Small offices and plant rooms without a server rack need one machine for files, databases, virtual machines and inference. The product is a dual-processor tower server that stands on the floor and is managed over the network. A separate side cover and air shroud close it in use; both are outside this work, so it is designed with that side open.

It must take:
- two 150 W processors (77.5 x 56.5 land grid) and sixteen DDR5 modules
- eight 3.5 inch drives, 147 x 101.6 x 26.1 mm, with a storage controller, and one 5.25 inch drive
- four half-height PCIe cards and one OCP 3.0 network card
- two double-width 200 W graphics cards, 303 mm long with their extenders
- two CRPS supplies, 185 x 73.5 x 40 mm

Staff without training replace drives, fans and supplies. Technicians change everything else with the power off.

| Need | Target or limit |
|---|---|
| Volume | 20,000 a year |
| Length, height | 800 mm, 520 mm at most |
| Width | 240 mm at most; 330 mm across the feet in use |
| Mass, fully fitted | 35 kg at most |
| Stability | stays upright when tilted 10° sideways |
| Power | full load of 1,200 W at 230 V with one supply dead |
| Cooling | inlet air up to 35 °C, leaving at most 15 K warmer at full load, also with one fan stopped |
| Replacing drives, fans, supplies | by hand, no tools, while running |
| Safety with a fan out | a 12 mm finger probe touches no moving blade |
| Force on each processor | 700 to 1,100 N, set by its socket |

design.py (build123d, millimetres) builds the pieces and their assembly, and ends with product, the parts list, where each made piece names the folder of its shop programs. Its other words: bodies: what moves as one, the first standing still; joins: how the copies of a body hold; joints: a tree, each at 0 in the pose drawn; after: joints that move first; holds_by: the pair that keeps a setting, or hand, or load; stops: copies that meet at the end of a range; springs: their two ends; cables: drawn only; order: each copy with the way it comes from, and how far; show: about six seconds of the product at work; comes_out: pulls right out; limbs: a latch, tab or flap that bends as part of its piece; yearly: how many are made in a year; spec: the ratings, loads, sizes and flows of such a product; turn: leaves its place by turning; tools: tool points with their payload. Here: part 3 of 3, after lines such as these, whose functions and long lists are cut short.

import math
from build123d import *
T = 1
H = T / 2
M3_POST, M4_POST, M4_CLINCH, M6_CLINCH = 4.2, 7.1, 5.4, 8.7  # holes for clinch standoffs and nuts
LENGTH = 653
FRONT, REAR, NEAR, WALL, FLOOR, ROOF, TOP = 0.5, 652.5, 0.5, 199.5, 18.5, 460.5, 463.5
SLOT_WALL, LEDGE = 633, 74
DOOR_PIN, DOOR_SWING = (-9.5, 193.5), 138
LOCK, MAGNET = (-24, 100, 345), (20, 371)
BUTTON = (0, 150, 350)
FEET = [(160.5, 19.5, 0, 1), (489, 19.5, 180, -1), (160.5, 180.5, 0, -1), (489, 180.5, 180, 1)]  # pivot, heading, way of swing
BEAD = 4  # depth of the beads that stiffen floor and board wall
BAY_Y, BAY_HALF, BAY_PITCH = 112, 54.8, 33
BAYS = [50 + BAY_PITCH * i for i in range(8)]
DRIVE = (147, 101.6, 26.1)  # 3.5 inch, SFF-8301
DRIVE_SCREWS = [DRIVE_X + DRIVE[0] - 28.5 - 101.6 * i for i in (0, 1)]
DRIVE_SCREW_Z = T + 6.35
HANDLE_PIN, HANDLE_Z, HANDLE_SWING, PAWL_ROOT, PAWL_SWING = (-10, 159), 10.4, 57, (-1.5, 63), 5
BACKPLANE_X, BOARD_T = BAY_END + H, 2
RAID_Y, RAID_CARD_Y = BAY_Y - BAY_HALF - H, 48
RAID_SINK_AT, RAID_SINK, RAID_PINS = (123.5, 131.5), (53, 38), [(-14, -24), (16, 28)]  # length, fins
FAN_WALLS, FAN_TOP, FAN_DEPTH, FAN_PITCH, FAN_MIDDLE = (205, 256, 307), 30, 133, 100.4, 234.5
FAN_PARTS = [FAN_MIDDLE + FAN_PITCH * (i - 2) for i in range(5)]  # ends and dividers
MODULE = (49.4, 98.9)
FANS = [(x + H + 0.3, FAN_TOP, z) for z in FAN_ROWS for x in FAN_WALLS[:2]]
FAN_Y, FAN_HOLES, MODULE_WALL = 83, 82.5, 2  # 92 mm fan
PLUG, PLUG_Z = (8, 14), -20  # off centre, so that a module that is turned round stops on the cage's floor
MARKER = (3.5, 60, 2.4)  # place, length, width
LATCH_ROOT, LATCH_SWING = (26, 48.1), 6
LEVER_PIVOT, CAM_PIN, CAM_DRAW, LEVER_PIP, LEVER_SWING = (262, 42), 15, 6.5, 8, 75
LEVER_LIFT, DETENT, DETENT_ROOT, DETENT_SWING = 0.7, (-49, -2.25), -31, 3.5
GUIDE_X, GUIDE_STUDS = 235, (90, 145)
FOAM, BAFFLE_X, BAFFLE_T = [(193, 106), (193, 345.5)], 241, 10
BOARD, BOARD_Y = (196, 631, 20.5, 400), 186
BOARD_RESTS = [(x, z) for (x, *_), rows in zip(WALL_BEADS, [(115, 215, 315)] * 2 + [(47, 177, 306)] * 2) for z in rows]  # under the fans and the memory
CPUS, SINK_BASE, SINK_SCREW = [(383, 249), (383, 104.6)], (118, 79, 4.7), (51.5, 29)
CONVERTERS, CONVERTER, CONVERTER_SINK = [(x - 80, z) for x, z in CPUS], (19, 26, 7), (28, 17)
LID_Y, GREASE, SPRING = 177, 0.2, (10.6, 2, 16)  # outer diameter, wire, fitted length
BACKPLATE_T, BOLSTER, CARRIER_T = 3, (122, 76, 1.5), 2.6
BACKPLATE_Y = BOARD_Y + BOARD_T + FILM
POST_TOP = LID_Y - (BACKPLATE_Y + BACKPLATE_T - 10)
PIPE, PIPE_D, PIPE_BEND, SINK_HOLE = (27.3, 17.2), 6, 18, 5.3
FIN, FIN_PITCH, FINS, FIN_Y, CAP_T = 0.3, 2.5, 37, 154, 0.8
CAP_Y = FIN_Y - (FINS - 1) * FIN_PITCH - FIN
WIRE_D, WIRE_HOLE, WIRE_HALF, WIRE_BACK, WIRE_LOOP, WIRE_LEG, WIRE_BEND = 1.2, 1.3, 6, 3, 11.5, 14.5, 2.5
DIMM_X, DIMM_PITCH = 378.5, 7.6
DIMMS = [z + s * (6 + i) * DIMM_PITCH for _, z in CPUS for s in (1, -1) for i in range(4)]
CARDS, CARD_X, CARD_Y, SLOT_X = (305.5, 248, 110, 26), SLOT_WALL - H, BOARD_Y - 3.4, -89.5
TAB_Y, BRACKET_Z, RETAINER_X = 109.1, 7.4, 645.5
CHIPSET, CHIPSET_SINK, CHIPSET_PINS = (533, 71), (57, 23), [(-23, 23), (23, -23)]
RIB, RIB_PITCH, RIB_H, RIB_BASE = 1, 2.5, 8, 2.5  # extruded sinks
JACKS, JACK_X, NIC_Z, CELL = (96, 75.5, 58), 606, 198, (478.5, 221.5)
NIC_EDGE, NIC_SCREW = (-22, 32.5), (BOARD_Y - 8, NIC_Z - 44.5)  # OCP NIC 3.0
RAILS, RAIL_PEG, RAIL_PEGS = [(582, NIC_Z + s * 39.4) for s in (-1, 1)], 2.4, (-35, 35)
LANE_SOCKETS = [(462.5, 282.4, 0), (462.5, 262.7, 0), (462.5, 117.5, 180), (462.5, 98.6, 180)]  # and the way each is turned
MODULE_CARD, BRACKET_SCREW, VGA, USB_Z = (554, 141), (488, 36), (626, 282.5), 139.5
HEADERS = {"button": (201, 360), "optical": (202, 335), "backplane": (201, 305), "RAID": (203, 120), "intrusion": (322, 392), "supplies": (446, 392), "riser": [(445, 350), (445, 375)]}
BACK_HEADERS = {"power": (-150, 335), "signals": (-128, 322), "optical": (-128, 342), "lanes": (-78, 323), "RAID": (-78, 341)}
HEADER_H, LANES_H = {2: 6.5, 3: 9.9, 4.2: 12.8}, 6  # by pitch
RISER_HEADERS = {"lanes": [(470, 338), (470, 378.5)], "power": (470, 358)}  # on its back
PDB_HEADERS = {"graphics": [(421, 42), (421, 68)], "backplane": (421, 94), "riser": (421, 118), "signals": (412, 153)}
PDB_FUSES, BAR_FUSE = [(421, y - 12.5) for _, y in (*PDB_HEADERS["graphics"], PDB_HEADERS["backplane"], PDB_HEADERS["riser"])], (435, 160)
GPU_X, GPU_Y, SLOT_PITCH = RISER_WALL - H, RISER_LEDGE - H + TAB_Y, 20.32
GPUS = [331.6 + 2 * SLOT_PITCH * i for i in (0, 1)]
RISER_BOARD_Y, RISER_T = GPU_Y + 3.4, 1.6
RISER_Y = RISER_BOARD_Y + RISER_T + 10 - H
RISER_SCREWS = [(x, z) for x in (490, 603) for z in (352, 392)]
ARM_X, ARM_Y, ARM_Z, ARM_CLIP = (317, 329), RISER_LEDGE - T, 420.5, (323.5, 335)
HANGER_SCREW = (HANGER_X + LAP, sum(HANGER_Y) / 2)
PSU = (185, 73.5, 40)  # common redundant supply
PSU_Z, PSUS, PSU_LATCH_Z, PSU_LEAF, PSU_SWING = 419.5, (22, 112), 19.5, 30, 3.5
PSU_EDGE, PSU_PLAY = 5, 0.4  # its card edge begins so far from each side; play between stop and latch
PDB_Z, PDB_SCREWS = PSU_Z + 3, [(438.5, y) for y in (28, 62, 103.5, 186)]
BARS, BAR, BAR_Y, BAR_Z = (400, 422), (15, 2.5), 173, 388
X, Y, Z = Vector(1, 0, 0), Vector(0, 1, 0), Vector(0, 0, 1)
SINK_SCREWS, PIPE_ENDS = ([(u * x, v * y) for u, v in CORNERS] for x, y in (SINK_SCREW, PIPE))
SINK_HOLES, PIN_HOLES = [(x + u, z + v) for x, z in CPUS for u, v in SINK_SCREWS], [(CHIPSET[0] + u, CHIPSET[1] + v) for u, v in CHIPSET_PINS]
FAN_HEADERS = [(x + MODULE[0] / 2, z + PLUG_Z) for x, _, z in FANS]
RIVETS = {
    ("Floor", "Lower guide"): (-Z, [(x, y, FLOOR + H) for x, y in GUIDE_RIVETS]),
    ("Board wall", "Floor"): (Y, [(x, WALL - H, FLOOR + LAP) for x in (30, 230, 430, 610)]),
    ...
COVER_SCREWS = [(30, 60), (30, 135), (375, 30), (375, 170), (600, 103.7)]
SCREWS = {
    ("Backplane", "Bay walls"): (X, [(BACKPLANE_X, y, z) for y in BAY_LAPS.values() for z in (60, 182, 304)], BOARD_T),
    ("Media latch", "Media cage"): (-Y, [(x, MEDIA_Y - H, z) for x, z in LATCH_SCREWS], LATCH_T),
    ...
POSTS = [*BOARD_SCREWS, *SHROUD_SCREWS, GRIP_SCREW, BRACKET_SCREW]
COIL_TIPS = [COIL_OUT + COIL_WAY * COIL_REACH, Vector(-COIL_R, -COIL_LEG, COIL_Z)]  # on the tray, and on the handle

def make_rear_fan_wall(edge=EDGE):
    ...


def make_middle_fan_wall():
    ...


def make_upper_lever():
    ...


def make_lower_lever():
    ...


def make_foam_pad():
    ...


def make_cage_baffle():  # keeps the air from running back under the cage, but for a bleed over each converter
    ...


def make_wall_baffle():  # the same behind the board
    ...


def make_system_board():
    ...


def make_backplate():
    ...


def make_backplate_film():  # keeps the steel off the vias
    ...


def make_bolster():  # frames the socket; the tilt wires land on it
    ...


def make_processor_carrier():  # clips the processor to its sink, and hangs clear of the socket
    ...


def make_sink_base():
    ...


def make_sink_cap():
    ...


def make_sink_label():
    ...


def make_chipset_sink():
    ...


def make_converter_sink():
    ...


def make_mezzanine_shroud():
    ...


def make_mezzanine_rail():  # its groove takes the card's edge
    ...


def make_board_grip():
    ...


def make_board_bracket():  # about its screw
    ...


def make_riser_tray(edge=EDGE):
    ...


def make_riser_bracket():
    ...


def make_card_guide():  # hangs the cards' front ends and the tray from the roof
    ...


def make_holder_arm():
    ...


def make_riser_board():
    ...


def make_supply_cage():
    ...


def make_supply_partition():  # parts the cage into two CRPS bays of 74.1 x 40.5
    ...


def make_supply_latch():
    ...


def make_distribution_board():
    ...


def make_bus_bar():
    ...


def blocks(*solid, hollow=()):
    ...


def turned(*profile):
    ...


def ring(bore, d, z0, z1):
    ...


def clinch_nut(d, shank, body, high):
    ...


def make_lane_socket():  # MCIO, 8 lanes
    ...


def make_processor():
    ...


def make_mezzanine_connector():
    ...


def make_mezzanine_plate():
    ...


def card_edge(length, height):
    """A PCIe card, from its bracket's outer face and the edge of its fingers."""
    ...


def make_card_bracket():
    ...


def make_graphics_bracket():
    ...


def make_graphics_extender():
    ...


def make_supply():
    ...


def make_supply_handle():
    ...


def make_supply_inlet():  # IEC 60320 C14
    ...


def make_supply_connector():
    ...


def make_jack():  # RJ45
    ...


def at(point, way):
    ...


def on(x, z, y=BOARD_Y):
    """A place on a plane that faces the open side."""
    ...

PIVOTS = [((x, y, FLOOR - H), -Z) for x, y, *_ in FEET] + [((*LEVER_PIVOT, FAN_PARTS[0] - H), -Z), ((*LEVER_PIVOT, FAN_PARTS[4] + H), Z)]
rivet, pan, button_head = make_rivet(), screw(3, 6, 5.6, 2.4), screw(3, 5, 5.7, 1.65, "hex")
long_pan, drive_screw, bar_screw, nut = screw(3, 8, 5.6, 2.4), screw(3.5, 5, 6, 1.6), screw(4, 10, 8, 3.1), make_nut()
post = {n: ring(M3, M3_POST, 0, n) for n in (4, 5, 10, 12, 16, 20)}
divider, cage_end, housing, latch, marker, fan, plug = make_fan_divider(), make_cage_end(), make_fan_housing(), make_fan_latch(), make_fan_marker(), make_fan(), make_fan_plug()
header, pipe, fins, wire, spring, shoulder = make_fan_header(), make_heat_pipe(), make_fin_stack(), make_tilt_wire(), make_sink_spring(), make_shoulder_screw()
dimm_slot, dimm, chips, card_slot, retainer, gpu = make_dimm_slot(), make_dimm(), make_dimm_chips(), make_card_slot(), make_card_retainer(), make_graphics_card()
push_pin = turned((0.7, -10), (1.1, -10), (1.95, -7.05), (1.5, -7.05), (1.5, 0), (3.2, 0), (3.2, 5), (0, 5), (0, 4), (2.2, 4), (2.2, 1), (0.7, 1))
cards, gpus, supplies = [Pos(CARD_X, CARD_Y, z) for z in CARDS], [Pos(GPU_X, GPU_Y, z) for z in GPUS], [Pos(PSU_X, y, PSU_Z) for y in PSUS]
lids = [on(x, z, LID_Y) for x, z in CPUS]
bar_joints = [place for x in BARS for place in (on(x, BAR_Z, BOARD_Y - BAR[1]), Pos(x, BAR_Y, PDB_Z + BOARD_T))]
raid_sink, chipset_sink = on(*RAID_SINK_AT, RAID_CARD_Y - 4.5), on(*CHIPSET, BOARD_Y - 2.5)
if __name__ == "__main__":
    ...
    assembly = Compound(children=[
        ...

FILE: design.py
        Pos() * make_rear_fan_wall(),  # Rear fan wall-1
        Pos() * make_middle_fan_wall(),  # Middle fan wall-1
        *[Pos(Z=z) * divider for z in FAN_PARTS[1:4]],  # Fan divider
        *[Pos(Z=z) * cage_end for z in FAN_PARTS[::4]],  # Cage end
        *[at((GUIDE_X, y, z), way) * Pos(Z=-T) * post[5] for (*_, z), way in PIVOTS[4:] for y in GUIDE_STUDS],  # Guide stud
        Pos(PIVOTS[4][0]) * make_lower_lever(),  # Lower lever-1
        Pos(PIVOTS[5][0]) * make_upper_lever(),  # Upper lever-1
        *[Pos(x, FAN_TOP, z) * make_foam_pad() for x, z in FOAM],  # Foam pad
        Pos() * make_cage_baffle(),  # Cage baffle-1
        Pos() * make_wall_baffle(),  # Wall baffle-1
        *[Pos(place) * housing for place in FANS],  # Fan housing
        *[Pos(place) * Pos(X=MODULE[0] / 2) * latch for place in FANS],  # Fan latch
        *[Pos(place) * Pos(X=MARKER[0]) * marker for place in FANS],  # Fan marker
        *[Pos(place) * Pos(MODULE_WALL, FAN_Y) * fan for place in FANS],  # Fan

        *[Pos(place) * Pos(MODULE[0] / 2, 0, PLUG_Z) * plug for place in FANS],  # Fan plug
        *[on(x, z) * header for x, z in FAN_HEADERS],  # Fan header
        on(0, 0, BOARD_Y + BOARD_T) * make_system_board(),  # System board-1
        *[on(x, z, WALL + H) * post[12] for x, z in POSTS],  # Board post
        *[on(x, z, WALL - H - BEAD) * turned((0, 0), (5, 0), (5, 1.5), (3.5, 1.5), (3, 7), (0, 7)) for x, z in BOARD_RESTS],  # Board rest
        *[on(x, z, BOARD_Y + BOARD_T) * make_backplate_film() for x, z in CPUS],  # Backplate film
        *[on(x, z, BACKPLATE_Y) * make_backplate() for x, z in CPUS],  # Backplate
        *[on(x, z) * make_bolster() for x, z in CPUS],  # Bolster
        *[on(x, z, BACKPLATE_Y + BACKPLATE_T) * ring(4, M4_POST, 0, 10) for x, z in SINK_HOLES],  # Sink post
        *[on(x, z) * blocks((-41, 41, -31, 31, 0, 6), hollow=[(-38.85, 38.85, -28.35, 28.35, 4.5, 6)]) for x, z in CPUS],  # Processor socket
        *[lid * make_processor() for lid in lids],  # Processor
        *[lid * blocks((-35, 35, -25, 25, -GREASE, 0)) for lid in lids],  # Thermal pad
        *[lid * make_processor_carrier() for lid in lids],  # Processor carrier
        *[lid * make_sink_base() for lid in lids],  # Sink base
        *[lid * Pos(Y=s * PIPE[1]) * pipe for lid in lids for s in (-1, 1)],  # Heat pipe

        *[on(x, z, FIN_Y) * fins for x, z in CPUS],  # Fin stack
        *[on(x, z, CAP_Y) * make_sink_cap() for x, z in CPUS],  # Sink cap
        *[on(x, z, CAP_Y) * make_sink_label() for x, z in CPUS],  # Sink label
        *[lid * Pos(u, v, SINK_BASE[2] + 3) * Rot(Z=180 * (v < 0)) * Pos(Y=-WIRE_BACK) * wire for lid in lids for u, v in SINK_SCREWS],  # Tilt wire
        *[lid * Pos(u, v, SINK_BASE[2]) * spring for lid in lids for u, v in SINK_SCREWS],  # Sink spring
        *[lid * Pos(u, v, POST_TOP) * shoulder for lid in lids for u, v in SINK_SCREWS],  # Sink screw

        *[on(DIMM_X, z) * dimm_slot for z in DIMMS],  # Memory slot
        *[on(DIMM_X, z) * dimm for z in DIMMS],  # Memory module
        *[on(DIMM_X, z) * chips for z in DIMMS],  # Memory chips
        *[on(x, z, BOARD_Y - CONVERTER[2] / 2) * Box(*CONVERTER) for x, z in CONVERTERS],  # Converter
        *[on(x, z, BOARD_Y - CONVERTER[2]) * make_converter_sink() for x, z in CONVERTERS],  # Converter sink
        on(*CHIPSET) * blocks((-12.5, 12.5, -12.5, 12.5, 0, 2.5)),  # Chipset-1
        chipset_sink * make_chipset_sink(),  # Chipset sink-1
        *[sink * Pos(u, v, RIB_BASE) * push_pin for sink, pins in ((chipset_sink, CHIPSET_PINS), (raid_sink, RAID_PINS)) for u, v in pins],  # Push pin
        *[on(JACK_X, z) * make_jack() for z in JACKS],  # Network jack
        on(*CELL) * turned((0, 0), (11.2, 0), (11.2, 5.3), (9.6, 5.3), (9.6, 4.7), (10.15, 4.7), (10.15, 1.5), (0, 1.5)),  # Cell holder-1
        on(*CELL, BOARD_Y - 1.5) * turned((0, 0), (10, 0), (10, 3.2), (0, 3.2)),  # Coin cell-1
        on(0, NIC_Z) * make_mezzanine_connector(),  # Mezzanine connector-1
        *[on(x, z) * Rot(Z=180 * (z > NIC_Z)) * make_mezzanine_rail() for x, z in RAILS],  # Mezzanine rail
        on(CARD_X, NIC_Z) * blocks((-115, -100, *NIC_EDGE, 4, 5.6), (-101, 1, -38, 38, 4, 5.6), (-22, 2, -35, 35, 2.5, 14), (-85, -35, -25, 25, 5.6, 13.5),
                                   hollow=[(-9, 2, y - 5.95, y + 5.95, 5, 11.8) for y in (-25.5, -8.5, 8.5, 25.5)]),  # Mezzanine card-1
        on(CARD_X, NIC_Z) * make_mezzanine_plate(),  # Mezzanine plate-1
        on(0, 0) * make_mezzanine_shroud(),  # Mezzanine shroud-1
        on(0, 0) * make_board_grip(),  # Board grip-1
        on(*BRACKET_SCREW) * make_board_bracket(),  # Board bracket-1
        *[on(x, z) * Rot(Z=turn) * make_lane_socket() for x, z, turn in LANE_SOCKETS],  # Lane socket
        on(*MODULE_CARD) * blocks((-20, 50, -2.5, 2.5, 0, 6), (-15, 20, -0.6, 0.6, 0, 28), (-19, -4, 0, 3.5, 12, 26), (20, 50, -4, 2.5, 0, 12), (36, 44, -14, 0, 0, 10)),  # Security module-1
        *[on(x + SLOT_X, z, y) * card_slot for x, y, rows in ((CARD_X, BOARD_Y, CARDS), (GPU_X, RISER_BOARD_Y, GPUS)) for z in rows],  # Card slot
        *[place * blocks(*card_edge(156.5, 68.9)) for place in cards],  # Card
        *[place * blocks((-105.5, -17.5, -66, -20, 0.785, 15.3), (-126.5, -110.5, -64, -40, 0.785, 10), (-111, -105, -50, -42, 0.785, 2)) for place in cards],  # Card cooler
        *[place * make_card_bracket() for place in cards],  # Card bracket
        *[place * blocks((-139.5, -131.5, -68.9, -63, 0.785, 3.5)) for place in cards],  # Card header
        *[Pos(RETAINER_X, LEDGE - H, z + BRACKET_Z) * retainer for z in CARDS],  # Card retainer
        Pos(ARM_CLIP[0], ARM_Y - H, ARM_CLIP[1]) * Rot(Y=180) * retainer,  # Card retainer
        Pos() * make_riser_tray(),  # Riser tray-1
        Pos() * make_riser_bracket(),  # Riser bracket-1
        Pos() * make_card_guide(),  # Card guide-1
        Pos(*HANGER_SCREW, ROOF + H) * button_head,  # Guide screw-1
        Pos() * make_holder_arm(),  # Holder arm-1
        on(0, 0, RISER_BOARD_Y + RISER_T) * make_riser_board(),  # Riser board-1
        *[on(x, z, RISER_Y + H) * post[10] for x, z in RISER_SCREWS],  # Riser post
        *[place * gpu for place in gpus],  # Graphics card
        *[place * make_graphics_bracket() for place in gpus],  # Graphics bracket
        *[place * make_graphics_extender() for place in gpus],  # Graphics extender
        *[place * blocks((-117, -70, -110.5, -105, -0.5, 2)) for place in gpus],  # Graphics link
        Pos() * make_supply_cage(),  # Supply cage-1
        Pos() * make_supply_partition(),  # Supply partition-1
        Pos(Z=PDB_Z) * make_distribution_board(),  # Distribution board-1
        *[Pos(x, y, PSU_Z - T) * post[4] for x, y in PDB_SCREWS],  # Supply post
        *[place * make_supply_connector() for place in supplies],  # Supply connector
        *[Pos(x, y, PDB_Z + BOARD_T) * blocks((-5, 5, -1.5, 1.5, 0, 3)) for x, y in PDB_FUSES],  # Cable fuse
        Pos(*BAR_FUSE, PDB_Z + BOARD_T) * blocks((-4, 4, -7.5, 7.5, 0, 6)),  # Bar fuse-1
        *[place * make_supply() for place in supplies],  # Supply
        *[place * make_supply_handle() for place in supplies],  # Supply handle
        *[place * make_supply_inlet() for place in supplies],  # Supply inlet
        *[place * blocks((-11, 0, PSU_EDGE, PSU[1] - PSU_EDGE, 8.5, 10.1)) for place in supplies],  # Supply contacts
        *[place * make_supply_latch() for place in supplies],  # Supply latch
        *[Pos(X=x) * make_bus_bar() for x in BARS],  # Bus bar
        *[place * ring(4.1, 7.6, 0, 0.9) for place in bar_joints],  # Spring washer
        *[place * Pos(Z=0.9) * bar_screw for place in bar_joints],  # Bar screw
        *[at((x, BOARD_Y + BOARD_T, BAR_Z), Y) * nut for x in BARS],  # Bar nut
        *[at((x, BAR_Y, PDB_Z - BAR[1]), -Z) * clinch_nut(4, M4_CLINCH, 7.9, 2) for x in BARS],  # Bar clinch nut
    ])


# ---- The product
def copies(name, count, first=1):
    return [f"{name}-{i}" for i in range(first, first + count)]


def put(names, *path):
    """A step of assembly; the path leads from the pieces' place outward."""
    return {"put": [names] if isinstance(names, str) else names, "path": [list(move) for move in path]}


def group(name, steps, *path):
    return [{"group": name, "steps": steps}, put("@" + name, *path)]


def numbered(table, name):
    """The copies of the fasteners in each seam of a table."""
    found, first = {}, 1
    for seam, (_, places, *_) in table.items():
        found[seam], first = copies(name, len(places), first), first + len(places)
    return found


RIVETED = numbered(RIVETS, "Rivet")
SCREWED = numbered({seam: row for seam, row in SCREWS.items() if row[2] < 4}, "Screw")


def rivets(*seams):
    return [put(RIVETED[seam], RIVETS[seam][0] * 20) for seam in seams]


def sheet_at(name, place):
    """The copy that a seam's name means at a place."""
    return {"Lower cage end": "Cage end-1", "Upper cage end": "Cage end-2", "Fan walls": "Front fan wall-1" if place[0] < FAN_WALLS[1] else "Rear fan wall-1"}.get(name, name + "-1")


def screws(*seams):
    return [put(SCREWED[seam], SCREWS[seam][0] * 12) for seam in seams]


def pivot_kit(numbers, way):
    return [put([f"{name}-{i}" for i in numbers], way * 12) for name in ("Wave washer", "Washer", "Pivot screw")]


def pairs(first, second, kind):
    return [[a, b, kind] for a, b in zip(first, [second] * len(first) if isinstance(second, str) else second)]


def made(material, finish, *names, **more):
    return {name: {"folder": name.lower().replace(" ", "_"), "material": material, "finish": finish, **more} for name in names}


def unit(bought, material, finish, grams, **more):
    return {"bought": bought, "material": material, "finish": finish, "grams": grams, **more}


def thread(male, d, pitch, start, stop):
    return {"male": male, "d": d, "pitch": pitch, "from": list(start), "to": list(stop)}


def cable(d, start, leaves, *way, body="chassis"):
    """From start through the places on its way, to the last but one; the last is the direction in which it arrives."""
    places = [Vector(p) for p in (start, *way[:-1])]
    ways = [leaves, *[(after - before).normalized() for before, after in zip(places, places[2:])], way[-1]]
    return {"d": d, "finish": "black rubber", "through": [[body, place, direction] for place, direction in zip(places, ways)]}


def on_board(place, high):
    return place[0], BOARD_Y - high, place[1]


def on_backplane(name, out):
    return BACKPLANE_X + out + BOARD_T * (out > 0), -BACK_HEADERS[name][0], BACK_HEADERS[name][1]


def on_distribution(place, pitch):
    return *place, PDB_Z + BOARD_T + HEADER_H[pitch]


def on_riser(place, high):
    return place[0], RISER_BOARD_Y + RISER_T + high, place[1]


STEEL, PLASTIC = "galvanised steel DX51D", "PC-ABS V0"
BLACK, GREY, BLUE, ORANGE, GOLD, GREEN = "#141416 plastic", "#38383b plastic", "#5b8fd0 plastic", "#e8741c plastic", "#c9bd94 anodised", "#0c2c1e plastic"
LOCK_NAME, DIMM_NAME, NIC_NAME = "cam lock 16 x 25, cam 22, half turn", "DDR5 registered DIMM 32 GB 6 W", "OCP NIC 3.0 with four RJ45 ports, 8 W"
CARD_NAME, GPU_NAME = "PCIe x16 network card 15 W, half height", "PCIe x16 double-width passive graphics module 200 W"
PSU_NAME, RAID_NAME, THUMB_NAME = "CRPS power supply 230 V 1400 W, 12 V out, with fan, fuse and C14 inlet", "front RAID controller 12 W", "captive thumb screw M3 with grip"
OUT, UP, PSU_PARTS = -Y * 260, Z * 40, ("", " handle", " inlet", " contacts")
N_FANS, N_BAYS, N_DIMMS = range(1, len(FANS) + 1), range(1, len(BAYS) + 1), len(DIMMS)
CAGE = ["Front fan wall-1", "Rear fan wall-1", "Middle fan wall-1", *copies("Fan divider", 3), *copies("Cage end", 2), *copies("Guide stud", 4), *copies("Foam pad", 2), "Cage baffle-1",
        *RIVETED["Lower cage end", "Fan walls"], *RIVETED["Upper cage end", "Fan walls"], *[f"{name}-{i}" for name in ("Pivot post", "Wave washer", "Washer", "Pivot screw") for i in (5, 6)]]
ON_BOARD = [*copies("Fan header", 8), *copies("Processor socket", 2), *copies("Memory slot", N_DIMMS), *copies("Card slot", 4), *copies("Network jack", 3),
            *copies("Lane socket", 4), *copies("Converter", 2), "Chipset-1", "Cell holder-1", "Mezzanine connector-1", "Security module-1"]

product = {
    "name": "Dual-socket tower server",
    "yearly": 20000,
    "pieces": {
        **made(STEEL, "zinc steel", "Floor", "Roof", "Top cover", "Board wall", "Front panel", "Rear panel", "Slot panel", "Near bay wall", "Far bay wall", "Cage plate", "Cage strip",
               "Media cage", "Carrier tray", "Lower guide", "Upper guide", "Front fan wall", "Rear fan wall", "Middle fan wall", "Fan divider", "Cage end", "Backplate",
               "Bolster", "Board bracket", "Riser tray", "Riser bracket", "Card guide", "Holder arm", "Supply cage", "Supply partition", "Lock cover"),
        **made(PLASTIC, "#26262c plastic", "Door"),
        **made(PLASTIC, "#262626 plastic", "Foot", "Fan housing", "Mezzanine shroud"),
        **made(PLASTIC, BLACK, "RAID tray", "Carrier handle", "Mezzanine rail"),
        **made(PLASTIC, GREY, "Cover catch", "Processor carrier", "Board grip"),
        **made(PLASTIC, BLUE, "Lower lever", "Upper lever", "Card retainer"),
        **made(PLASTIC, ORANGE, "Fan latch", "Fan marker", "Supply latch"),
        **made(PLASTIC, "#e6d9bc plastic", "Media latch"),
        **made("PC V0", BLACK, "Insulator", "Sink label", "Backplate film"),
        **made("foam", "#303030 plastic", "Foam pad", "Cage baffle", "Wall baffle"),
        **made("copper", "nickel", "Sink base"),
        **made("aluminium 1050-H14", "nickel", "Fin stack"),
        **made("copper", "black paint", "Bus bar"),
        **made("aluminium 5052-H32", GOLD, "Sink cap"),
        **made("aluminium 6063-T6", GOLD, "Chipset sink", "RAID sink", "Converter sink"),
        **made("stainless steel 304", "stainless steel", "Tilt wire"),
        **made("spring steel", "zinc steel", "Sink spring"),
        **made("stainless spring steel 301", "stainless steel", "Handle spring"),
        **made("FR4", GREEN, "System board", "Backplane", "Riser board", "Distribution board"),
        "Rivet": unit("steel blind rivet 3.2 x 6, dome, zinc steel, grip 0.5 to 3", "mild steel", "zinc steel", 0.6, set=True),
        "Screw": {"bought": "ISO7045 M3x6"}, "Long screw": {"bought": "ISO7045 M3x8"}, "Bar screw": {"bought": "ISO7045 M4x10"}, "Bar nut": {"bought": "ISO4032 M4", "finish": "tin"},
        "Bar clinch nut": {"bought": "CLINCH M4"}, "Spring washer": unit("spring lock washer M4, DIN 127 B, 4.1 x 7.6 x 0.9", "spring steel", "zinc steel", 0.2),
        "Cover screw": {"bought": "ISO7380 M3x5"}, "Pivot screw": {"bought": "ISO7380 M3x5"}, "Handle screw": {"bought": "ISO7380 M3x5"}, "Guide screw": {"bought": "ISO7380 M3x5"},
        "Catch screw": {"bought": "ISO7380 M3x5", "finish": "blackened steel"}, "Card screw": {"bought": "TAPPING 2.9x9.5"},
        "Washer": {"bought": "ISO7089 M3"}, "Wave washer": unit("light wave washer 4.3 x 9 x 0.15, free 1.3, 25 N at 0.5", "stainless steel", "stainless steel", 0.1),
        **{name: {"bought": "STANDOFF " + size} for name, size in {
            "Lower door pin": "M3x10", "Upper door pin": "M3x16", "Pivot post": "M3x5", "Guide stud": "M3x5", "Handle post": "M3x20", "Board post": "M3x12", "Riser post": "M3x10", "Supply post": "M3x4",
            "Sink post": "M4x10"}.items()},
        "Clinch nut": {"bought": "CLINCH M6"}, "Door magnet": {"bought": "MAGNET 6x3"},
        "Board rest": unit("self-adhesive board support 10 x 7", "PA6", "white plastic", 0.3),
        "Carrier gasket": unit("self-adhesive EMI gasket, conductive fabric over foam, 4 x 3.2 x 27", "foam", "#8a8a86 plastic", 0.1),
        "Thermal pad": unit("phase-change thermal pad 70 x 50 x 0.2, 8 W/mK", "silicone", GREY, 2),
        **{f"{name} cam pin": unit(f"dog point set screw ISO 4028 M6 x {n}, thread lock", "steel", "zinc steel", n / 6, threads=[thread(True, 6, 1, (0, 0, n), (0, 0, 4))])
           for name, n in (("Lower", 16), ("Upper", 25))},
        "Drive screw": unit("wafer head screw 6-32 x 5", "steel", "zinc steel", 0.6, threads=[thread(True, 3.5, 0.794, (0, 0, 0), (0, 0, -5))]),
        "Sink screw": unit("stepped shoulder screw M4, shoulder 5 and 6.4 x 25", "stainless steel", "stainless steel", 7, threads=[thread(True, 4, 0.7, (0, 0, 0), (0, 0, -7))]),
        "Thumb screw": unit(THUMB_NAME, "steel", "zinc steel", 2, threads=[thread(True, 3, 0.5, (0, 0, 0), (0, 0, -3))]), "Thumb screw grip": unit(THUMB_NAME, "PC-ABS", BLUE, 0.6),
        "Push pin": unit("sprung push pin 3 x 7", "PA6", "white plastic", 0.3, flexible=True),
        "Foot pad": unit("push-in rubber bumper 8 x 15", "rubber", "black rubber", 0.9),
        "Cable clip": unit("self-adhesive cable clip 19 x 20", "PA6", BLACK, 2),
        "Lock barrel": unit(LOCK_NAME, "zinc die-cast", "chrome", 16.6, threads=[thread(True, 16, 1, (0, 0, 0), (0, 0, -25))]),
        "Lock plug": unit(LOCK_NAME, "zinc die-cast", "zinc steel", 21.3),
        "Lock nut": unit(LOCK_NAME, "zinc steel", "zinc steel", 2.2, threads=[thread(False, 16, 1, (0, 0, -2), (0, 0, -4.5))]),
        "Power button": unit("snap-in momentary push button 7 mm, 24 V 0.1 A", "PA6", BLACK, 3),
        "Intrusion switch": unit("snap-in intrusion switch 24 V 0.1 A", "PA6", BLACK, 3),
        "Optical drive": unit("5.25 inch optical drive 146 x 41.3 x 165, 8 W", "steel", "#1c1c1c paint", 600),
        "Drive": unit("3.5 inch SAS drive 9 W", "aluminium", "#1c1c1c paint", 650, threads=[
            thread(False, 3.5, 0.794, (x, BAY_Y + s * DRIVE[1] / 2, DRIVE_SCREW_Z), (x, BAY_Y + s * (DRIVE[1] / 2 - 5), DRIVE_SCREW_Z)) for x in DRIVE_SCREWS for s in (-1, 1)]),
        "Drive connector": unit("SAS backplane receptacle SFF-8482", "LCP", BLACK, 3),
        "RAID card": unit(RAID_NAME, "FR4", GREEN, 50), "RAID port": unit(RAID_NAME, "steel", "white plastic", 3),
        "RAID battery": unit("protected lithium cache battery 3.7 V with thermistor", "aluminium", "#d0d0d0 paint", 30),
        "Fan": unit("fan 92 x 38 12 V 24 W 130 CFM 400 Pa", "PBT", BLACK, 230),
        "Fan plug": unit("blind-mate fan plug, 4 poles, float 0.5", "PA6", BLACK, 2), "Fan header": unit("blind-mate fan header, 4 poles", "PA6", BLACK, 2),
        "Processor socket": unit("land grid socket 4677", "LCP", BLACK, 35), "Processor": unit("processor 77.5 x 56.5, 150 W", "copper", "nickel", 110),
        "Heat pipe": unit("heat pipe 6 x 260, bent to a U, two condensers", "copper", "nickel", 28),
        "Chipset": unit("chipset BGA 25 x 25, 11 W", "silicon", BLACK, 4), "Converter": unit("step-down module, 12 V to 1.8 V at 90 A, loss 8 W", "epoxy", BLACK, 11),
        "Memory slot": unit("DDR5 DIMM socket with end clips", "LCP", BLACK, 9),
        "Memory module": unit(DIMM_NAME, "FR4", "#4f7a44 plastic", 12), "Memory chips": unit(DIMM_NAME, "epoxy", BLACK, 10),
        "Network jack": unit("shielded RJ45 jack with magnetics", "steel", "nickel", 6),
        "Cell holder": unit("coin cell holder for CR2032", "PA6", BLACK, 1), "Coin cell": unit("lithium coin cell CR2032, 3 V", "stainless steel", "stainless steel", 3),
        "Mezzanine connector": unit("OCP NIC 3.0 edge connector, 168 poles", "LCP", BLACK, 8),
        "Mezzanine card": unit(NIC_NAME, "FR4", GREY, 110), "Mezzanine plate": unit(NIC_NAME, "steel", "nickel", 4),
        "Card slot": unit("PCIe x16 edge connector", "LCP", BLACK, 8), "Lane socket": unit("MCIO socket, 74 poles, upright", "LCP", "#242426 plastic", 3),
        "Security module": unit("trusted platform module in its socket, 3.3 V 0.1 W", "FR4", "#1a2a20 plastic", 8),
        "Card": unit(CARD_NAME, "FR4", "#7da35f plastic", 50), "Card cooler": unit(CARD_NAME, "aluminium", "#2c2c2c paint", 80), "Card bracket": unit(CARD_NAME, "steel", "nickel", 18),
        "Card header": unit(CARD_NAME, "PA6", "white plastic", 0.2),
        "Graphics card": unit(GPU_NAME, "aluminium", "#383838 paint", 950), "Graphics bracket": unit(GPU_NAME, "steel", "nickel", 25),
        "Graphics extender": unit(GPU_NAME, "steel", "zinc steel", 15), "Graphics link": unit(GPU_NAME, "steel", "nickel", 3),
        "Supply": unit(PSU_NAME, "steel", "zinc steel", 880), "Supply handle": unit(PSU_NAME, "steel", "zinc steel", 12),
        "Supply inlet": unit(PSU_NAME, "PA6", BLACK, 6), "Supply contacts": unit(PSU_NAME, "FR4", GREEN, 2),
        "Supply connector": unit("CRPS card-edge connector 2 x 25, 125 A", "LCP", BLACK, 14),
        "Cable fuse": unit("surface-mount fuse 25 A, 10 x 3", "LCP", "white plastic", 0.3), "Bar fuse": unit("surface-mount fuse 80 A, 15 x 8", "LCP", "white plastic", 2),
    },
    "bodies": {
        "chassis": ["Floor-1"], "door": ["Door-1", "Door magnet-1", "Lock barrel-1", "Lock nut-1"], "lock": ["Lock plug-1"], "cage": CAGE, "lower lever": ["Lower lever-1"], "upper lever": ["Upper lever-1"],
        **{f"foot {i}": [f"Foot-{i}", *copies("Foot pad", 2, 2 * i - 1)] for i in range(1, 5)},
        **{f"fan {i}": [f"Fan{part}-{i}" for part in (" housing", " latch", " marker", "", " plug")] for i in N_FANS},
        **{f"carrier {i}": [f"Carrier tray-{i}", f"Drive-{i}", f"Handle post-{i}", f"Handle screw-{i}", f"Handle spring-{i}", *copies("Carrier gasket", 2, 2 * i - 1),
                            *copies("Drive screw", 4, 4 * i - 3)] for i in N_BAYS},
        **{f"handle {i}": [f"Carrier handle-{i}"] for i in N_BAYS},
        **{f"supply {i}": [f"Supply{part}-{i}" for part in (*PSU_PARTS, " latch")] for i in (1, 2)},
    },
    "joins": [
        *[[rivet, sheet_at(name, place), "stake"] for seam, (_, places) in RIVETS.items() for rivet, place in zip(RIVETED[seam], places) for name in seam],

        *pairs(["Lower door pin-1", "Clinch nut-1", *copies("Pivot post", 4)], "Floor-1", "press"), ["Upper door pin-1", "Top cover-1", "press"], ["Clinch nut-2", "Roof-1", "press"],
        *pairs(copies("Board post", len(POSTS)), "Board wall-1", "press"), *pairs(copies("Riser post", 4), "Riser tray-1", "press"), *pairs(copies("Supply post", len(PDB_SCREWS)), "Supply cage-1", "press"),
        *pairs(["Pivot post-5", *copies("Guide stud", 2)], "Cage end-1", "press"), *pairs(["Pivot post-6", *copies("Guide stud", 2, 3)], "Cage end-2", "press"),
        *pairs(copies("Handle post", 8), copies("Carrier tray", 8), "press"), *[[f"Foot pad-{i + 1}", f"Foot-{i // 2 + 1}", "press"] for i in range(8)],
        ["Insulator-1", "Board wall-1", "glue"], *pairs(copies("Cable clip", 2), "Insulator-1", "glue"), *pairs(copies("Foam pad", 2), "Front fan wall-1", "glue"),
        *pairs(["Wall baffle-1", *copies("Board rest", len(BOARD_RESTS))], "Board wall-1", "glue"), ["Cage baffle-1", "Front fan wall-1", "glue"], ["Door magnet-1", "Door-1", "glue"],
        *[[f"Carrier gasket-{i + 1}", f"Carrier tray-{i // 2 + 1}", "glue"] for i in range(2 * len(BAYS))],
        ["Power button-1", "Front panel-1", "snap"], ["Intrusion switch-1", "Roof-1", "snap"], ["RAID battery-1", "RAID tray-1", "snap"],
        *pairs(copies("Fan latch", 8), copies("Fan housing", 8), "snap"), *pairs(copies("Fan", 8), copies("Fan housing", 8), "press"),
        *pairs(copies("Fan marker", 8), copies("Fan housing", 8), "weld"),  # ultrasonic
        *pairs([*ON_BOARD, *copies("Bar nut", 2)], "System board-1", "solder"), *pairs(copies("Drive connector", 8), "Backplane-1", "solder"),
        *pairs(copies("Card slot", 2, 5), "Riser board-1", "solder"), *pairs([*copies("Supply connector", 2), *copies("Cable fuse", 4), "Bar fuse-1"], "Distribution board-1", "solder"),
        *pairs(copies("Bar clinch nut", 2), copies("Bus bar", 2), "press"), *pairs(copies("Mezzanine rail", 2), "System board-1", "press"),
        *pairs(copies("Converter sink", 2), copies("Converter", 2), "glue"), *pairs(copies("Card cooler", 4), copies("Card", 4), "glue"),  # thermal adhesive

        *pairs([*copies("Backplate film", 2), *copies("Bolster", 2)], "System board-1", "glue"), *pairs(copies("Backplate", 2), copies("Backplate film", 2), "glue"),
        *pairs(copies("Thermal pad", 2), copies("Sink base", 2), "glue"), *[join for name in ("Processor", "Sink base") for join in pairs(copies("Processor carrier", 2), copies(name, 2), "snap")],
        *[[f"Sink post-{i + 1}", f"Backplate-{i // 4 + 1}", "press"] for i in range(8)],
        *[[f"Heat pipe-{i + 1}", f"{name}-{i // 2 + 1}", "solder"] for i in range(4) for name in ("Sink base", "Fin stack")],
        *pairs(copies("Sink cap", 2), copies("Fin stack", 2), "glue"), *pairs(copies("Sink label", 2), copies("Fin stack", 2), "glue"),
        *[[f"Tilt wire-{i + 1}", f"Sink base-{i // 4 + 1}", "solder"] for i in range(8)],
        *pairs(copies("Push pin", 2), "System board-1", "snap"), *pairs(copies("Push pin", 2, 3), "RAID card-1", "snap"),
        *pairs(copies("Memory module", N_DIMMS), copies("Memory slot", N_DIMMS), "snap"), ["Coin cell-1", "Cell holder-1", "snap"],
        *pairs(copies("Card retainer", 4), "Slot panel-1", "snap"), ["Card retainer-5", "Holder arm-1", "snap"], *pairs(copies("Supply latch", 2), copies("Supply", 2), "press"),
    ],
    "joints": [
        {"name": "lock", "type": "hinge", "on": "door", "moves": "lock", "at": LOCK, "axis": X, "range": [0, 180], "holds_by": ["Lock barrel-1", "Lock plug-1"]},
        {"name": "door", "type": "hinge", "on": "chassis", "moves": "door", "at": (*DOOR_PIN, 240), "axis": -Z, "range": [0, DOOR_SWING], "after": {"lock": 180},
         "holds_by": ["Door magnet-1", "Front panel-1"]},
        *[{"name": f"foot {i}", "type": "hinge", "on": "chassis", "moves": f"foot {i}", "at": (x, y, FLOOR), "axis": Z * way, "range": [0, 90],
           "holds_by": [f"Wave washer-{i}", f"Foot-{i}"]} for i, (x, y, _, way) in enumerate(FEET, 1)],
        {"name": "cage", "type": "slide", "on": "chassis", "moves": "cage", "at": (FAN_WALLS[1], 100, FAN_MIDDLE), "axis": -Y, "range": [0, 190], "comes_out": True,
         "after": {"lower lever": LEVER_SWING, "upper lever": LEVER_SWING}},
        *[{"name": f"{name.lower()} lever", "type": "hinge", "on": "cage", "moves": f"{name.lower()} lever", "at": PIVOTS[i - 1][0], "axis": Z, "range": [0, LEVER_SWING],
           "after": {f"{name.lower()} detent": DETENT_SWING}, "holds_by": [f"Wave washer-{i}", f"{name} lever-1"]} for name, i in (("Lower", 5), ("Upper", 6))],
        *[{"name": f"fan {i}", "type": "slide", "on": "cage", "moves": f"fan {i}", "at": Vector(place) + (MODULE[0] / 2, FAN_Y, 0), "axis": -Y, "range": [0, 190], "comes_out": True,
           "after": {f"fan latch {i}": LATCH_SWING}} for i, place in enumerate(FANS, 1)],
        *[{"name": f"carrier {i}", "type": "slide", "on": "chassis", "moves": f"carrier {i}", "at": (80, BAY_Y, z + 15), "axis": -X, "range": [0, 180], "comes_out": True,
           "after": {"lock": 180, "door": DOOR_SWING, f"pawl {i}": PAWL_SWING, f"handle {i}": HANDLE_SWING}} for i, z in enumerate(BAYS, 1)],
        *[{"name": f"handle {i}", "type": "hinge", "on": f"carrier {i}", "moves": f"handle {i}", "at": (*HANDLE_PIN, z + HANDLE_Z), "axis": -Z, "range": [0, HANDLE_SWING],
           "after": {"lock": 180, "door": DOOR_SWING, f"pawl {i}": PAWL_SWING}, "holds_by": [f"Carrier handle-{i}", f"Carrier tray-{i}"]} for i, z in enumerate(BAYS, 1)],
        *[{"name": f"supply {i}", "type": "slide", "on": "chassis", "moves": f"supply {i}", "at": (560, y + PSU[1] / 2, PSU_Z + 20), "axis": X, "range": [0, 210], "comes_out": True,
           "after": {f"supply latch {i}": PSU_SWING}} for i, y in enumerate(PSUS, 1)],
    ],
    "stops": [
        *[{"joint": f"foot {i}", "at": angle, "between": [f"Foot-{i}", "Floor-1"]} for i in range(1, 5) for angle in (0, 90)],
        *[{"joint": f"{name.lower()} lever", "at": LEVER_SWING, "between": [f"{name} lever-1", f"Cage end-{i}"]} for name, i in (("Lower", 1), ("Upper", 2))],
        *[{"joint": f"handle {i}", "at": HANDLE_SWING, "between": [f"Carrier handle-{i}", f"Carrier tray-{i}"]} for i in N_BAYS],
        {"joint": "door", "at": 0, "between": ["Door-1", "Front panel-1"]},
    ],
    "springs": [{"copy": f"Handle spring-{i}", "from": [f"carrier {i}", COIL_TIPS[0] + (*HANDLE_PIN, z)], "to": [f"handle {i}", COIL_TIPS[1] + (*HANDLE_PIN, z)]} for i, z in enumerate(BAYS, 1)],
    "limbs": [
        *[{"name": f"fan latch {i}", "of": f"Fan latch-{i}", "box": [[-13, -6, 36], [13, 23.5, 52]], "at": Vector(place) + (MODULE[0] / 2, *LATCH_ROOT), "axis": X,
           "range": [0, LATCH_SWING]} for i, place in enumerate(FANS, 1)],
        *[{"name": f"pawl {i}", "of": f"Carrier handle-{i}", "box": [[-25, 56, 0], [PAWL_ROOT[0] - 0.2, 65, 20]], "at": (*PAWL_ROOT, z + HANDLE_Z), "axis": -Z, "range": [0, PAWL_SWING]}
          for i, z in enumerate(BAYS, 1)],
        *[{"name": f"{name.lower()} detent", "of": f"{name} lever-1", "box": [[DETENT[0] - 4, -5.5, -4], [DETENT_ROOT - 0.2, 1, 4]], "at": Vector(place) + (DETENT_ROOT, DETENT[1], 0) + way * 2,
           "axis": Y * way.Z, "range": [0, DETENT_SWING]} for name, (place, way) in zip(("Lower", "Upper"), PIVOTS[4:])],
        *[{"name": f"supply latch {i}", "of": f"Supply latch-{i}", "box": [[PSU[0] - PSU_LEAF + 3, -2, 10], [PSU[0] + 18, 4, 30]],
           "at": (LENGTH - PSU_LEAF + 3, y + 1.7, PSU_Z + PSU_LATCH_Z), "axis": Z, "range": [0, PSU_SWING]} for i, y in enumerate(PSUS, 1)],
    ],
    "cables": [
        *[cable(1.5, Vector(place) + (40, FAN_Y + 15, 0), X, Vector(place) + (42, FAN_Y + 40, PLUG_Z / 2), Vector(place) + (MODULE[0] / 2 + 6, FAN_Y + 47, PLUG_Z), -X,
                body=f"fan {i}") for i, place in enumerate(FANS, 1)],
        cable(3, Vector(BUTTON) + X * 14, X, (150, 155, 366), (188, 165, 364), on_board(HEADERS["button"], HEADER_H[2]), Y),
        cable(2.5, (339.5, 16, 444), Y, (335, 120, 446), (322, 162, 440), on_board(HEADERS["intrusion"], HEADER_H[2]), Y),
        cable(4, on_distribution(PDB_HEADERS["signals"], 2), Z, (414, 146, 439), (418, 142.5, 424), (440, 160, 400), on_board(HEADERS["supplies"], HEADER_H[2]), Y),
        cable(8, on_distribution(PDB_HEADERS["backplane"], 4.2), Z, (400, 110, 449), (340, 182, 450), (270, 189.5, 446), (205, 189.5, 446), (188, 165, 400), on_backplane("power", HEADER_H[4.2]), -X),
        cable(4, on_backplane("signals", HEADER_H[2]), X, (188, 150, 312), on_board(HEADERS["backplane"], HEADER_H[2]), Y),
        cable(4, on_backplane("optical", HEADER_H[3]), X, (186, 100, 370), (164.5, 60, 395), -X),
        cable(4, on_board(HEADERS["optical"], HEADER_H[2]), -Y, (186, 145, 372), (164.5, 120, 395), -X),
        cable(5, on_backplane("lanes", -LANES_H), -X, (132, 57, 328), (121, 42, 300), (122, RAID_CARD_Y - 5.6, 196), -Z),
        cable(3, on_backplane("RAID", -HEADER_H[3]), -X, (120, 57, 345), (114, 42, 300), (111, RAID_CARD_Y - 5.6, 196), -Z),
        *[cable(1.2, (87 + u, RAID_Y - 6.5, 98), Z, (93 + u, 42.5, 99), (98.5 + u, RAID_CARD_Y - 1.6, 93), Y) for u in (0, 1.5)],
        cable(5, (111, RAID_CARD_Y - 5.6, 55), -Z, (128, 42, 29), (168, 46, 28), (182, 140, 70), on_board(HEADERS["RAID"], LANES_H), Y),
        cable(6, on_distribution(PDB_HEADERS["riser"], 3), Z, (424, 130, 448), (427, 142.7, 436), (427, 143, 412), (462, 155, 370), on_riser(RISER_HEADERS["power"], HEADER_H[3]), -Y),
        *[cable(5, on_board(start, LANES_H), -Y, on_riser(stop, LANES_H), -Y) for start, stop in zip(HEADERS["riser"], RISER_HEADERS["lanes"])],
        *[cable(8, on_distribution((x, y), 4.2), Z, (400, y, 446), (346, y, 415), (GPU_X - 269.5, y, z + 16), X) for (x, y), z in zip(PDB_HEADERS["graphics"], GPUS[::-1])],
    ],
    "order": [
        put("Floor-1", Z), put(copies("Pivot post", 4), UP), put("Clinch nut-1", UP), put("Lower guide-1", UP), *rivets(("Floor", "Lower guide")),
        *group("wall", [put("Board wall-1", Y), put(copies("Board post", len(POSTS)), Y * 20), put("Insulator-1", -Y * 20),
                        put([*copies("Cable clip", 2), "Wall baffle-1", *copies("Board rest", len(BOARD_RESTS))], -Y * 20)], Y * 40),
        *rivets(("Board wall", "Floor")), put("Slot panel-1", Z * 450), *rivets(("Board wall", "Slot panel")),
        put(["Near bay wall-1", "Far bay wall-1"], Z * 450), *rivets(("Floor", "Near bay wall"), ("Floor", "Far bay wall")),
        {"group": "supply bay", "steps": [put("Supply cage-1", Z), put(copies("Supply post", len(PDB_SCREWS)), -UP), put("Supply partition-1", UP),
                                          *rivets(("Supply cage", "Supply partition"))]},
        *group("roof", [put("Roof-1", Z), put("Clinch nut-2", -UP), put(["Upper guide-1", "Media cage-1"], -Z * 90), put("@supply bay", -Z * 90),
                        *rivets(("Roof", "Upper guide"), ("Roof", "Media cage"), ("Roof", "Supply cage"))], Z * 90),
        *rivets(("Board wall", "Roof"), ("Board wall", "Supply cage")),
        *group("front", [put("Front panel-1", X), put("Lock cover-1", X * 20), *rivets(("Front panel", "Lock cover"))], -X * 40),
        *rivets(*[seam for seam in RIVETS if "Front panel" in seam and "Lock cover" not in seam]),
        put("Rear panel-1", X * 40), *rivets(*[seam for seam in RIVETS if "Rear panel" in seam]),
        *group("distribution", [put("Distribution board-1", Z), put([*copies("Supply connector", 2), *copies("Cable fuse", 4), "Bar fuse-1"], UP)], Z * 2, -X * 80, -Z * 30, OUT), *screws(("Distribution board", "posts")),
        put("Lower door pin-1", -UP), put("Power button-1", -X * 30), put("Intrusion switch-1", -Y * 30),
        *[step for i in range(1, 5) for step in group(f"foot {i}", [put(f"Foot-{i}", Z), put(copies("Foot pad", 2, 2 * i - 1), -UP)], -UP)], *pivot_kit(range(1, 5), -Z),
        *group("backplane", [put("Backplane-1", X), put(copies("Drive connector", 8), -X * 20)], X * 25, OUT), *screws(("Backplane", "Bay walls")),
        put("Cage plate-1", X * 40, OUT), *rivets(("Cage plate", "Near bay wall")), put("Cage strip-1", OUT), *rivets(("Cage strip", "Cage plate")),
        *group("RAID", [put("RAID tray-1", Y), put(["RAID card-1", *copies("RAID port", 2)], -Y * 30), put("RAID battery-1", -Y * 30), put(copies("Card screw", 2), -Y * 30), put("RAID sink-1", -Y * 30),
                        put(copies("Push pin", 2, 3), -Y * 30)], -Y * 1.5, -X * 24, OUT),
        put([*copies("Thumb screw", 2), *copies("Thumb screw grip", 2)], OUT),
        put("Optical drive-1", -X * 180), put("Media latch-1", OUT), *screws(("Media latch", "Media cage")), put(copies("Cover catch", 2), -Y * 7, -Z * 12, OUT), put(copies("Catch screw", 4), -Y * 12),
        *[{"group": f"backplate {i}", "steps": [put(f"Backplate-{i}", Y), put(copies("Sink post", 4, 4 * i - 3), Y * 20), put(f"Backplate film-{i}", -Y * 20)]} for i in (1, 2)],
        *group("board", [put("System board-1", Y), put(ON_BOARD, -Y * 30), put(copies("Bar nut", 2), Y * 10), put("@backplate 1", Y * 20), put("@backplate 2", Y * 20),
                         put(["Coin cell-1", *copies("Bolster", 2), *copies("Mezzanine rail", 2)], -Y * 30), put(["Chipset sink-1", *copies("Converter sink", 2)], -Y * 30),
                         put(copies("Push pin", 2), -Y * 30)], -X * 8, -Y * 5, Z * 15, OUT),
        *screws(("System board", "posts")), *[step for i in (1, 2) for step in group(f"bar {i}", [put(f"Bus bar-{i}", Z), put(f"Bar clinch nut-{i}", -Z * 5, OUT)], -Z * 10, OUT)],
        *[put([f"{name}-{i}", f"{name}-{i + 2}"], way) for i, way in ((1, -Y * 12), (2, Z * 50)) for name in ("Spring washer", "Bar screw")],
        put(["Mezzanine card-1", "Mezzanine plate-1"], X * 150), put(["Thumb screw-3", "Thumb screw grip-3"], X * 40), put(["Mezzanine shroud-1", "Board grip-1"], OUT), put(copies("Long screw", 3), -Y * 12),
        put("Board bracket-1", -Y * 20, Z * 15, OUT), *screws(("Board bracket", "posts")),
        {"group": "riser board", "steps": [put("Riser board-1", Y), put(copies("Card slot", 2, 5), -Y * 20)]},
        *group("riser", [put("Riser tray-1", Y), put(copies("Riser post", 4), Y * 20), put("Riser bracket-1", Z * 120), *rivets(("Riser tray", "Riser bracket")),
                         put("Card guide-1", UP), *rivets(("Riser tray", "Card guide")), put("@riser board", OUT), *screws(("Riser board", "posts"))], -X * 25, -Y * 6, -Z * 22, OUT),
        *screws(("Board wall", "Riser tray"), ("Rear panel", "Riser bracket")), put("Guide screw-1", UP),
        *[put([f"Graphics {part}-{i}" for part in ("card", "bracket", "extender", "link")], OUT) for i in (1, 2)], *screws(("Graphics bracket", "Riser bracket")),
        put("Holder arm-1", Z * 3.5, OUT), *screws(("Holder arm", "Riser tray")), put("Card retainer-5", OUT),
        *[{"group": f"processor {i}", "steps": [put(f"Processor carrier-{i}", Y), put(f"Processor-{i}", Y * 20)]} for i in (1, 2)],
        *[step for i in (1, 2) for step in group(f"sink {i}", [
            put(f"Sink base-{i}", Y), put([*copies("Heat pipe", 2, 2 * i - 1), *copies("Tilt wire", 4, 4 * i - 3)], OUT), put(f"Fin stack-{i}", OUT), put(f"Sink cap-{i}", OUT), put(f"Sink label-{i}", OUT),
            put(f"Thermal pad-{i}", Y * 20), put(f"@processor {i}", Y * 30)], OUT)],
        put(copies("Sink spring", 8), OUT), put(copies("Sink screw", 8), OUT),
        *[put([f"Memory module-{i}", f"Memory chips-{i}"], OUT) for i in range(1, N_DIMMS + 1)],
        *[put([f"Card{part}-{i}" for part in ("", " cooler", " bracket", " header")], -Y * 25, -X * 6, Z * (8 if i == 4 else -0.1), OUT) for i in range(1, 5)],
        put(copies("Card retainer", 3), -Y * 12, -X * 15, OUT), put("Card retainer-4", -Y * 12, -X * 15, Z * 6, OUT),
        *[{"group": f"end {i}", "steps": [put(f"Cage end-{i}", Z), put([f"Pivot post-{i + 4}", *copies("Guide stud", 2, 2 * i - 1)], way * -20)]} for i, way in ((1, -Z), (2, Z))],
        *group("fan cage", [put("Middle fan wall-1", X), put(copies("Fan divider", 3), OUT), put("Front fan wall-1", -X * 60), put("Rear fan wall-1", X * 60), put("@end 1", -UP), put("@end 2", UP),
                            *rivets(("Lower cage end", "Fan walls"), ("Upper cage end", "Fan walls")), put(copies("Foam pad", 2), -Y * 20), put("Cage baffle-1", Y * 20),
                            put("Lower lever-1", -UP), *pivot_kit([5], -Z), put("Upper lever-1", UP), *pivot_kit([6], Z)], OUT),
        put("Lower cam pin-1", -UP), put("Upper cam pin-1", UP),
        *[step for i in N_FANS for step in group(f"fan {i}", [put(f"Fan housing-{i}", X), put(f"Fan marker-{i}", -Y * 20), put(f"Fan latch-{i}", -Y * 50), put(f"Fan plug-{i}", -Y * 25, X * 50),
                                                              put(f"Fan-{i}", X * 60)], OUT)],
        *[step for i in N_BAYS for step in (
            *group(f"carrier {i}", [put(f"Carrier tray-{i}", Z), put(f"Handle post-{i}", -UP), put(f"Drive-{i}", UP), put(copies("Drive screw", 2, 4 * i - 3), -Y * 12),
                                    put(copies("Drive screw", 2, 4 * i - 1), Y * 12), put(f"Carrier gasket-{2 * i - 1}", -Y * 12), put(f"Carrier gasket-{2 * i}", Y * 12),
                                    put(f"Handle spring-{i}", -X * 0.3, UP)], -X * 200),
            {**put(f"Carrier handle-{i}", Z * 19.1, -X * 40), "turn": {"at": (*HANDLE_PIN, 0), "axis": -Z, "angle": 45}}, put(f"Handle screw-{i}", Z * 12))],
        *[step for i in (1, 2) for step in group(f"supply {i}", [put([f"Supply{part}-{i}" for part in PSU_PARTS], X), put(f"Supply latch-{i}", -Y * 20)], X * 250)],
        *group("door", [put("Door-1", X), put("Lock barrel-1", -X * 40), put("Lock nut-1", X * 40), put(["Lock plug-1", "Door magnet-1"], X * 40)], Z * 9.5, -Y * 14, -X * 60),
        *group("top", [put("Top cover-1", Z), put("Upper door pin-1", UP)], UP), put(copies("Cover screw", len(COVER_SCREWS)), UP),
    ],
    "show": [
        {"move": {"fan latch 5": LATCH_SWING, "supply latch 1": PSU_SWING, "lock": 180}, "seconds": 0.6},
        {"move": {"fan 5": 150, "supply 1": 150, "door": DOOR_SWING}, "seconds": 1.4},
        {"move": {"pawl 6": PAWL_SWING}, "seconds": 0.2}, {"move": {"handle 6": HANDLE_SWING, "fan 5": 0, "supply 1": 0, "lower detent": DETENT_SWING, "upper detent": DETENT_SWING}, "seconds": 1},
        {"move": {"carrier 6": 130, "fan latch 5": 0, "supply latch 1": 0, "lower lever": LEVER_SWING, "upper lever": LEVER_SWING}, "seconds": 1.2},
        {"move": {"cage": 150, "lower detent": 0, "upper detent": 0}, "seconds": 1.6},
    ],
    "spec": {
        "size": [713, None, 464], "volts": 230, "watts": 1400,
        "mates": [["Drive-1", "drive 3.5"], ["Carrier tray-1", "drive 3.5 bay"], ["Supply-1", "CRPS"], ["Supply cage-1", "CRPS bay"], ["Supply inlet-1", "C14"], ["Memory module-1", "DIMM"],
                  ["Card-1", "PCIe card"], ["Card bracket-1", "PCIe bracket"], ["Mezzanine card-1", "OCP NIC"], ["Fan-1", "fan 92"], ["Network jack-1", "RJ45 jack"]],
        "swap": {"pull": X, "grip": "Supply handle-1", "release": "supply latch 1", "tools": False},
        "air": {"in": -X, "watts": 1200, "rise": 15},
        "amps": {"Bus bar-1": 90, "Bus bar-2": 90},
    },
}
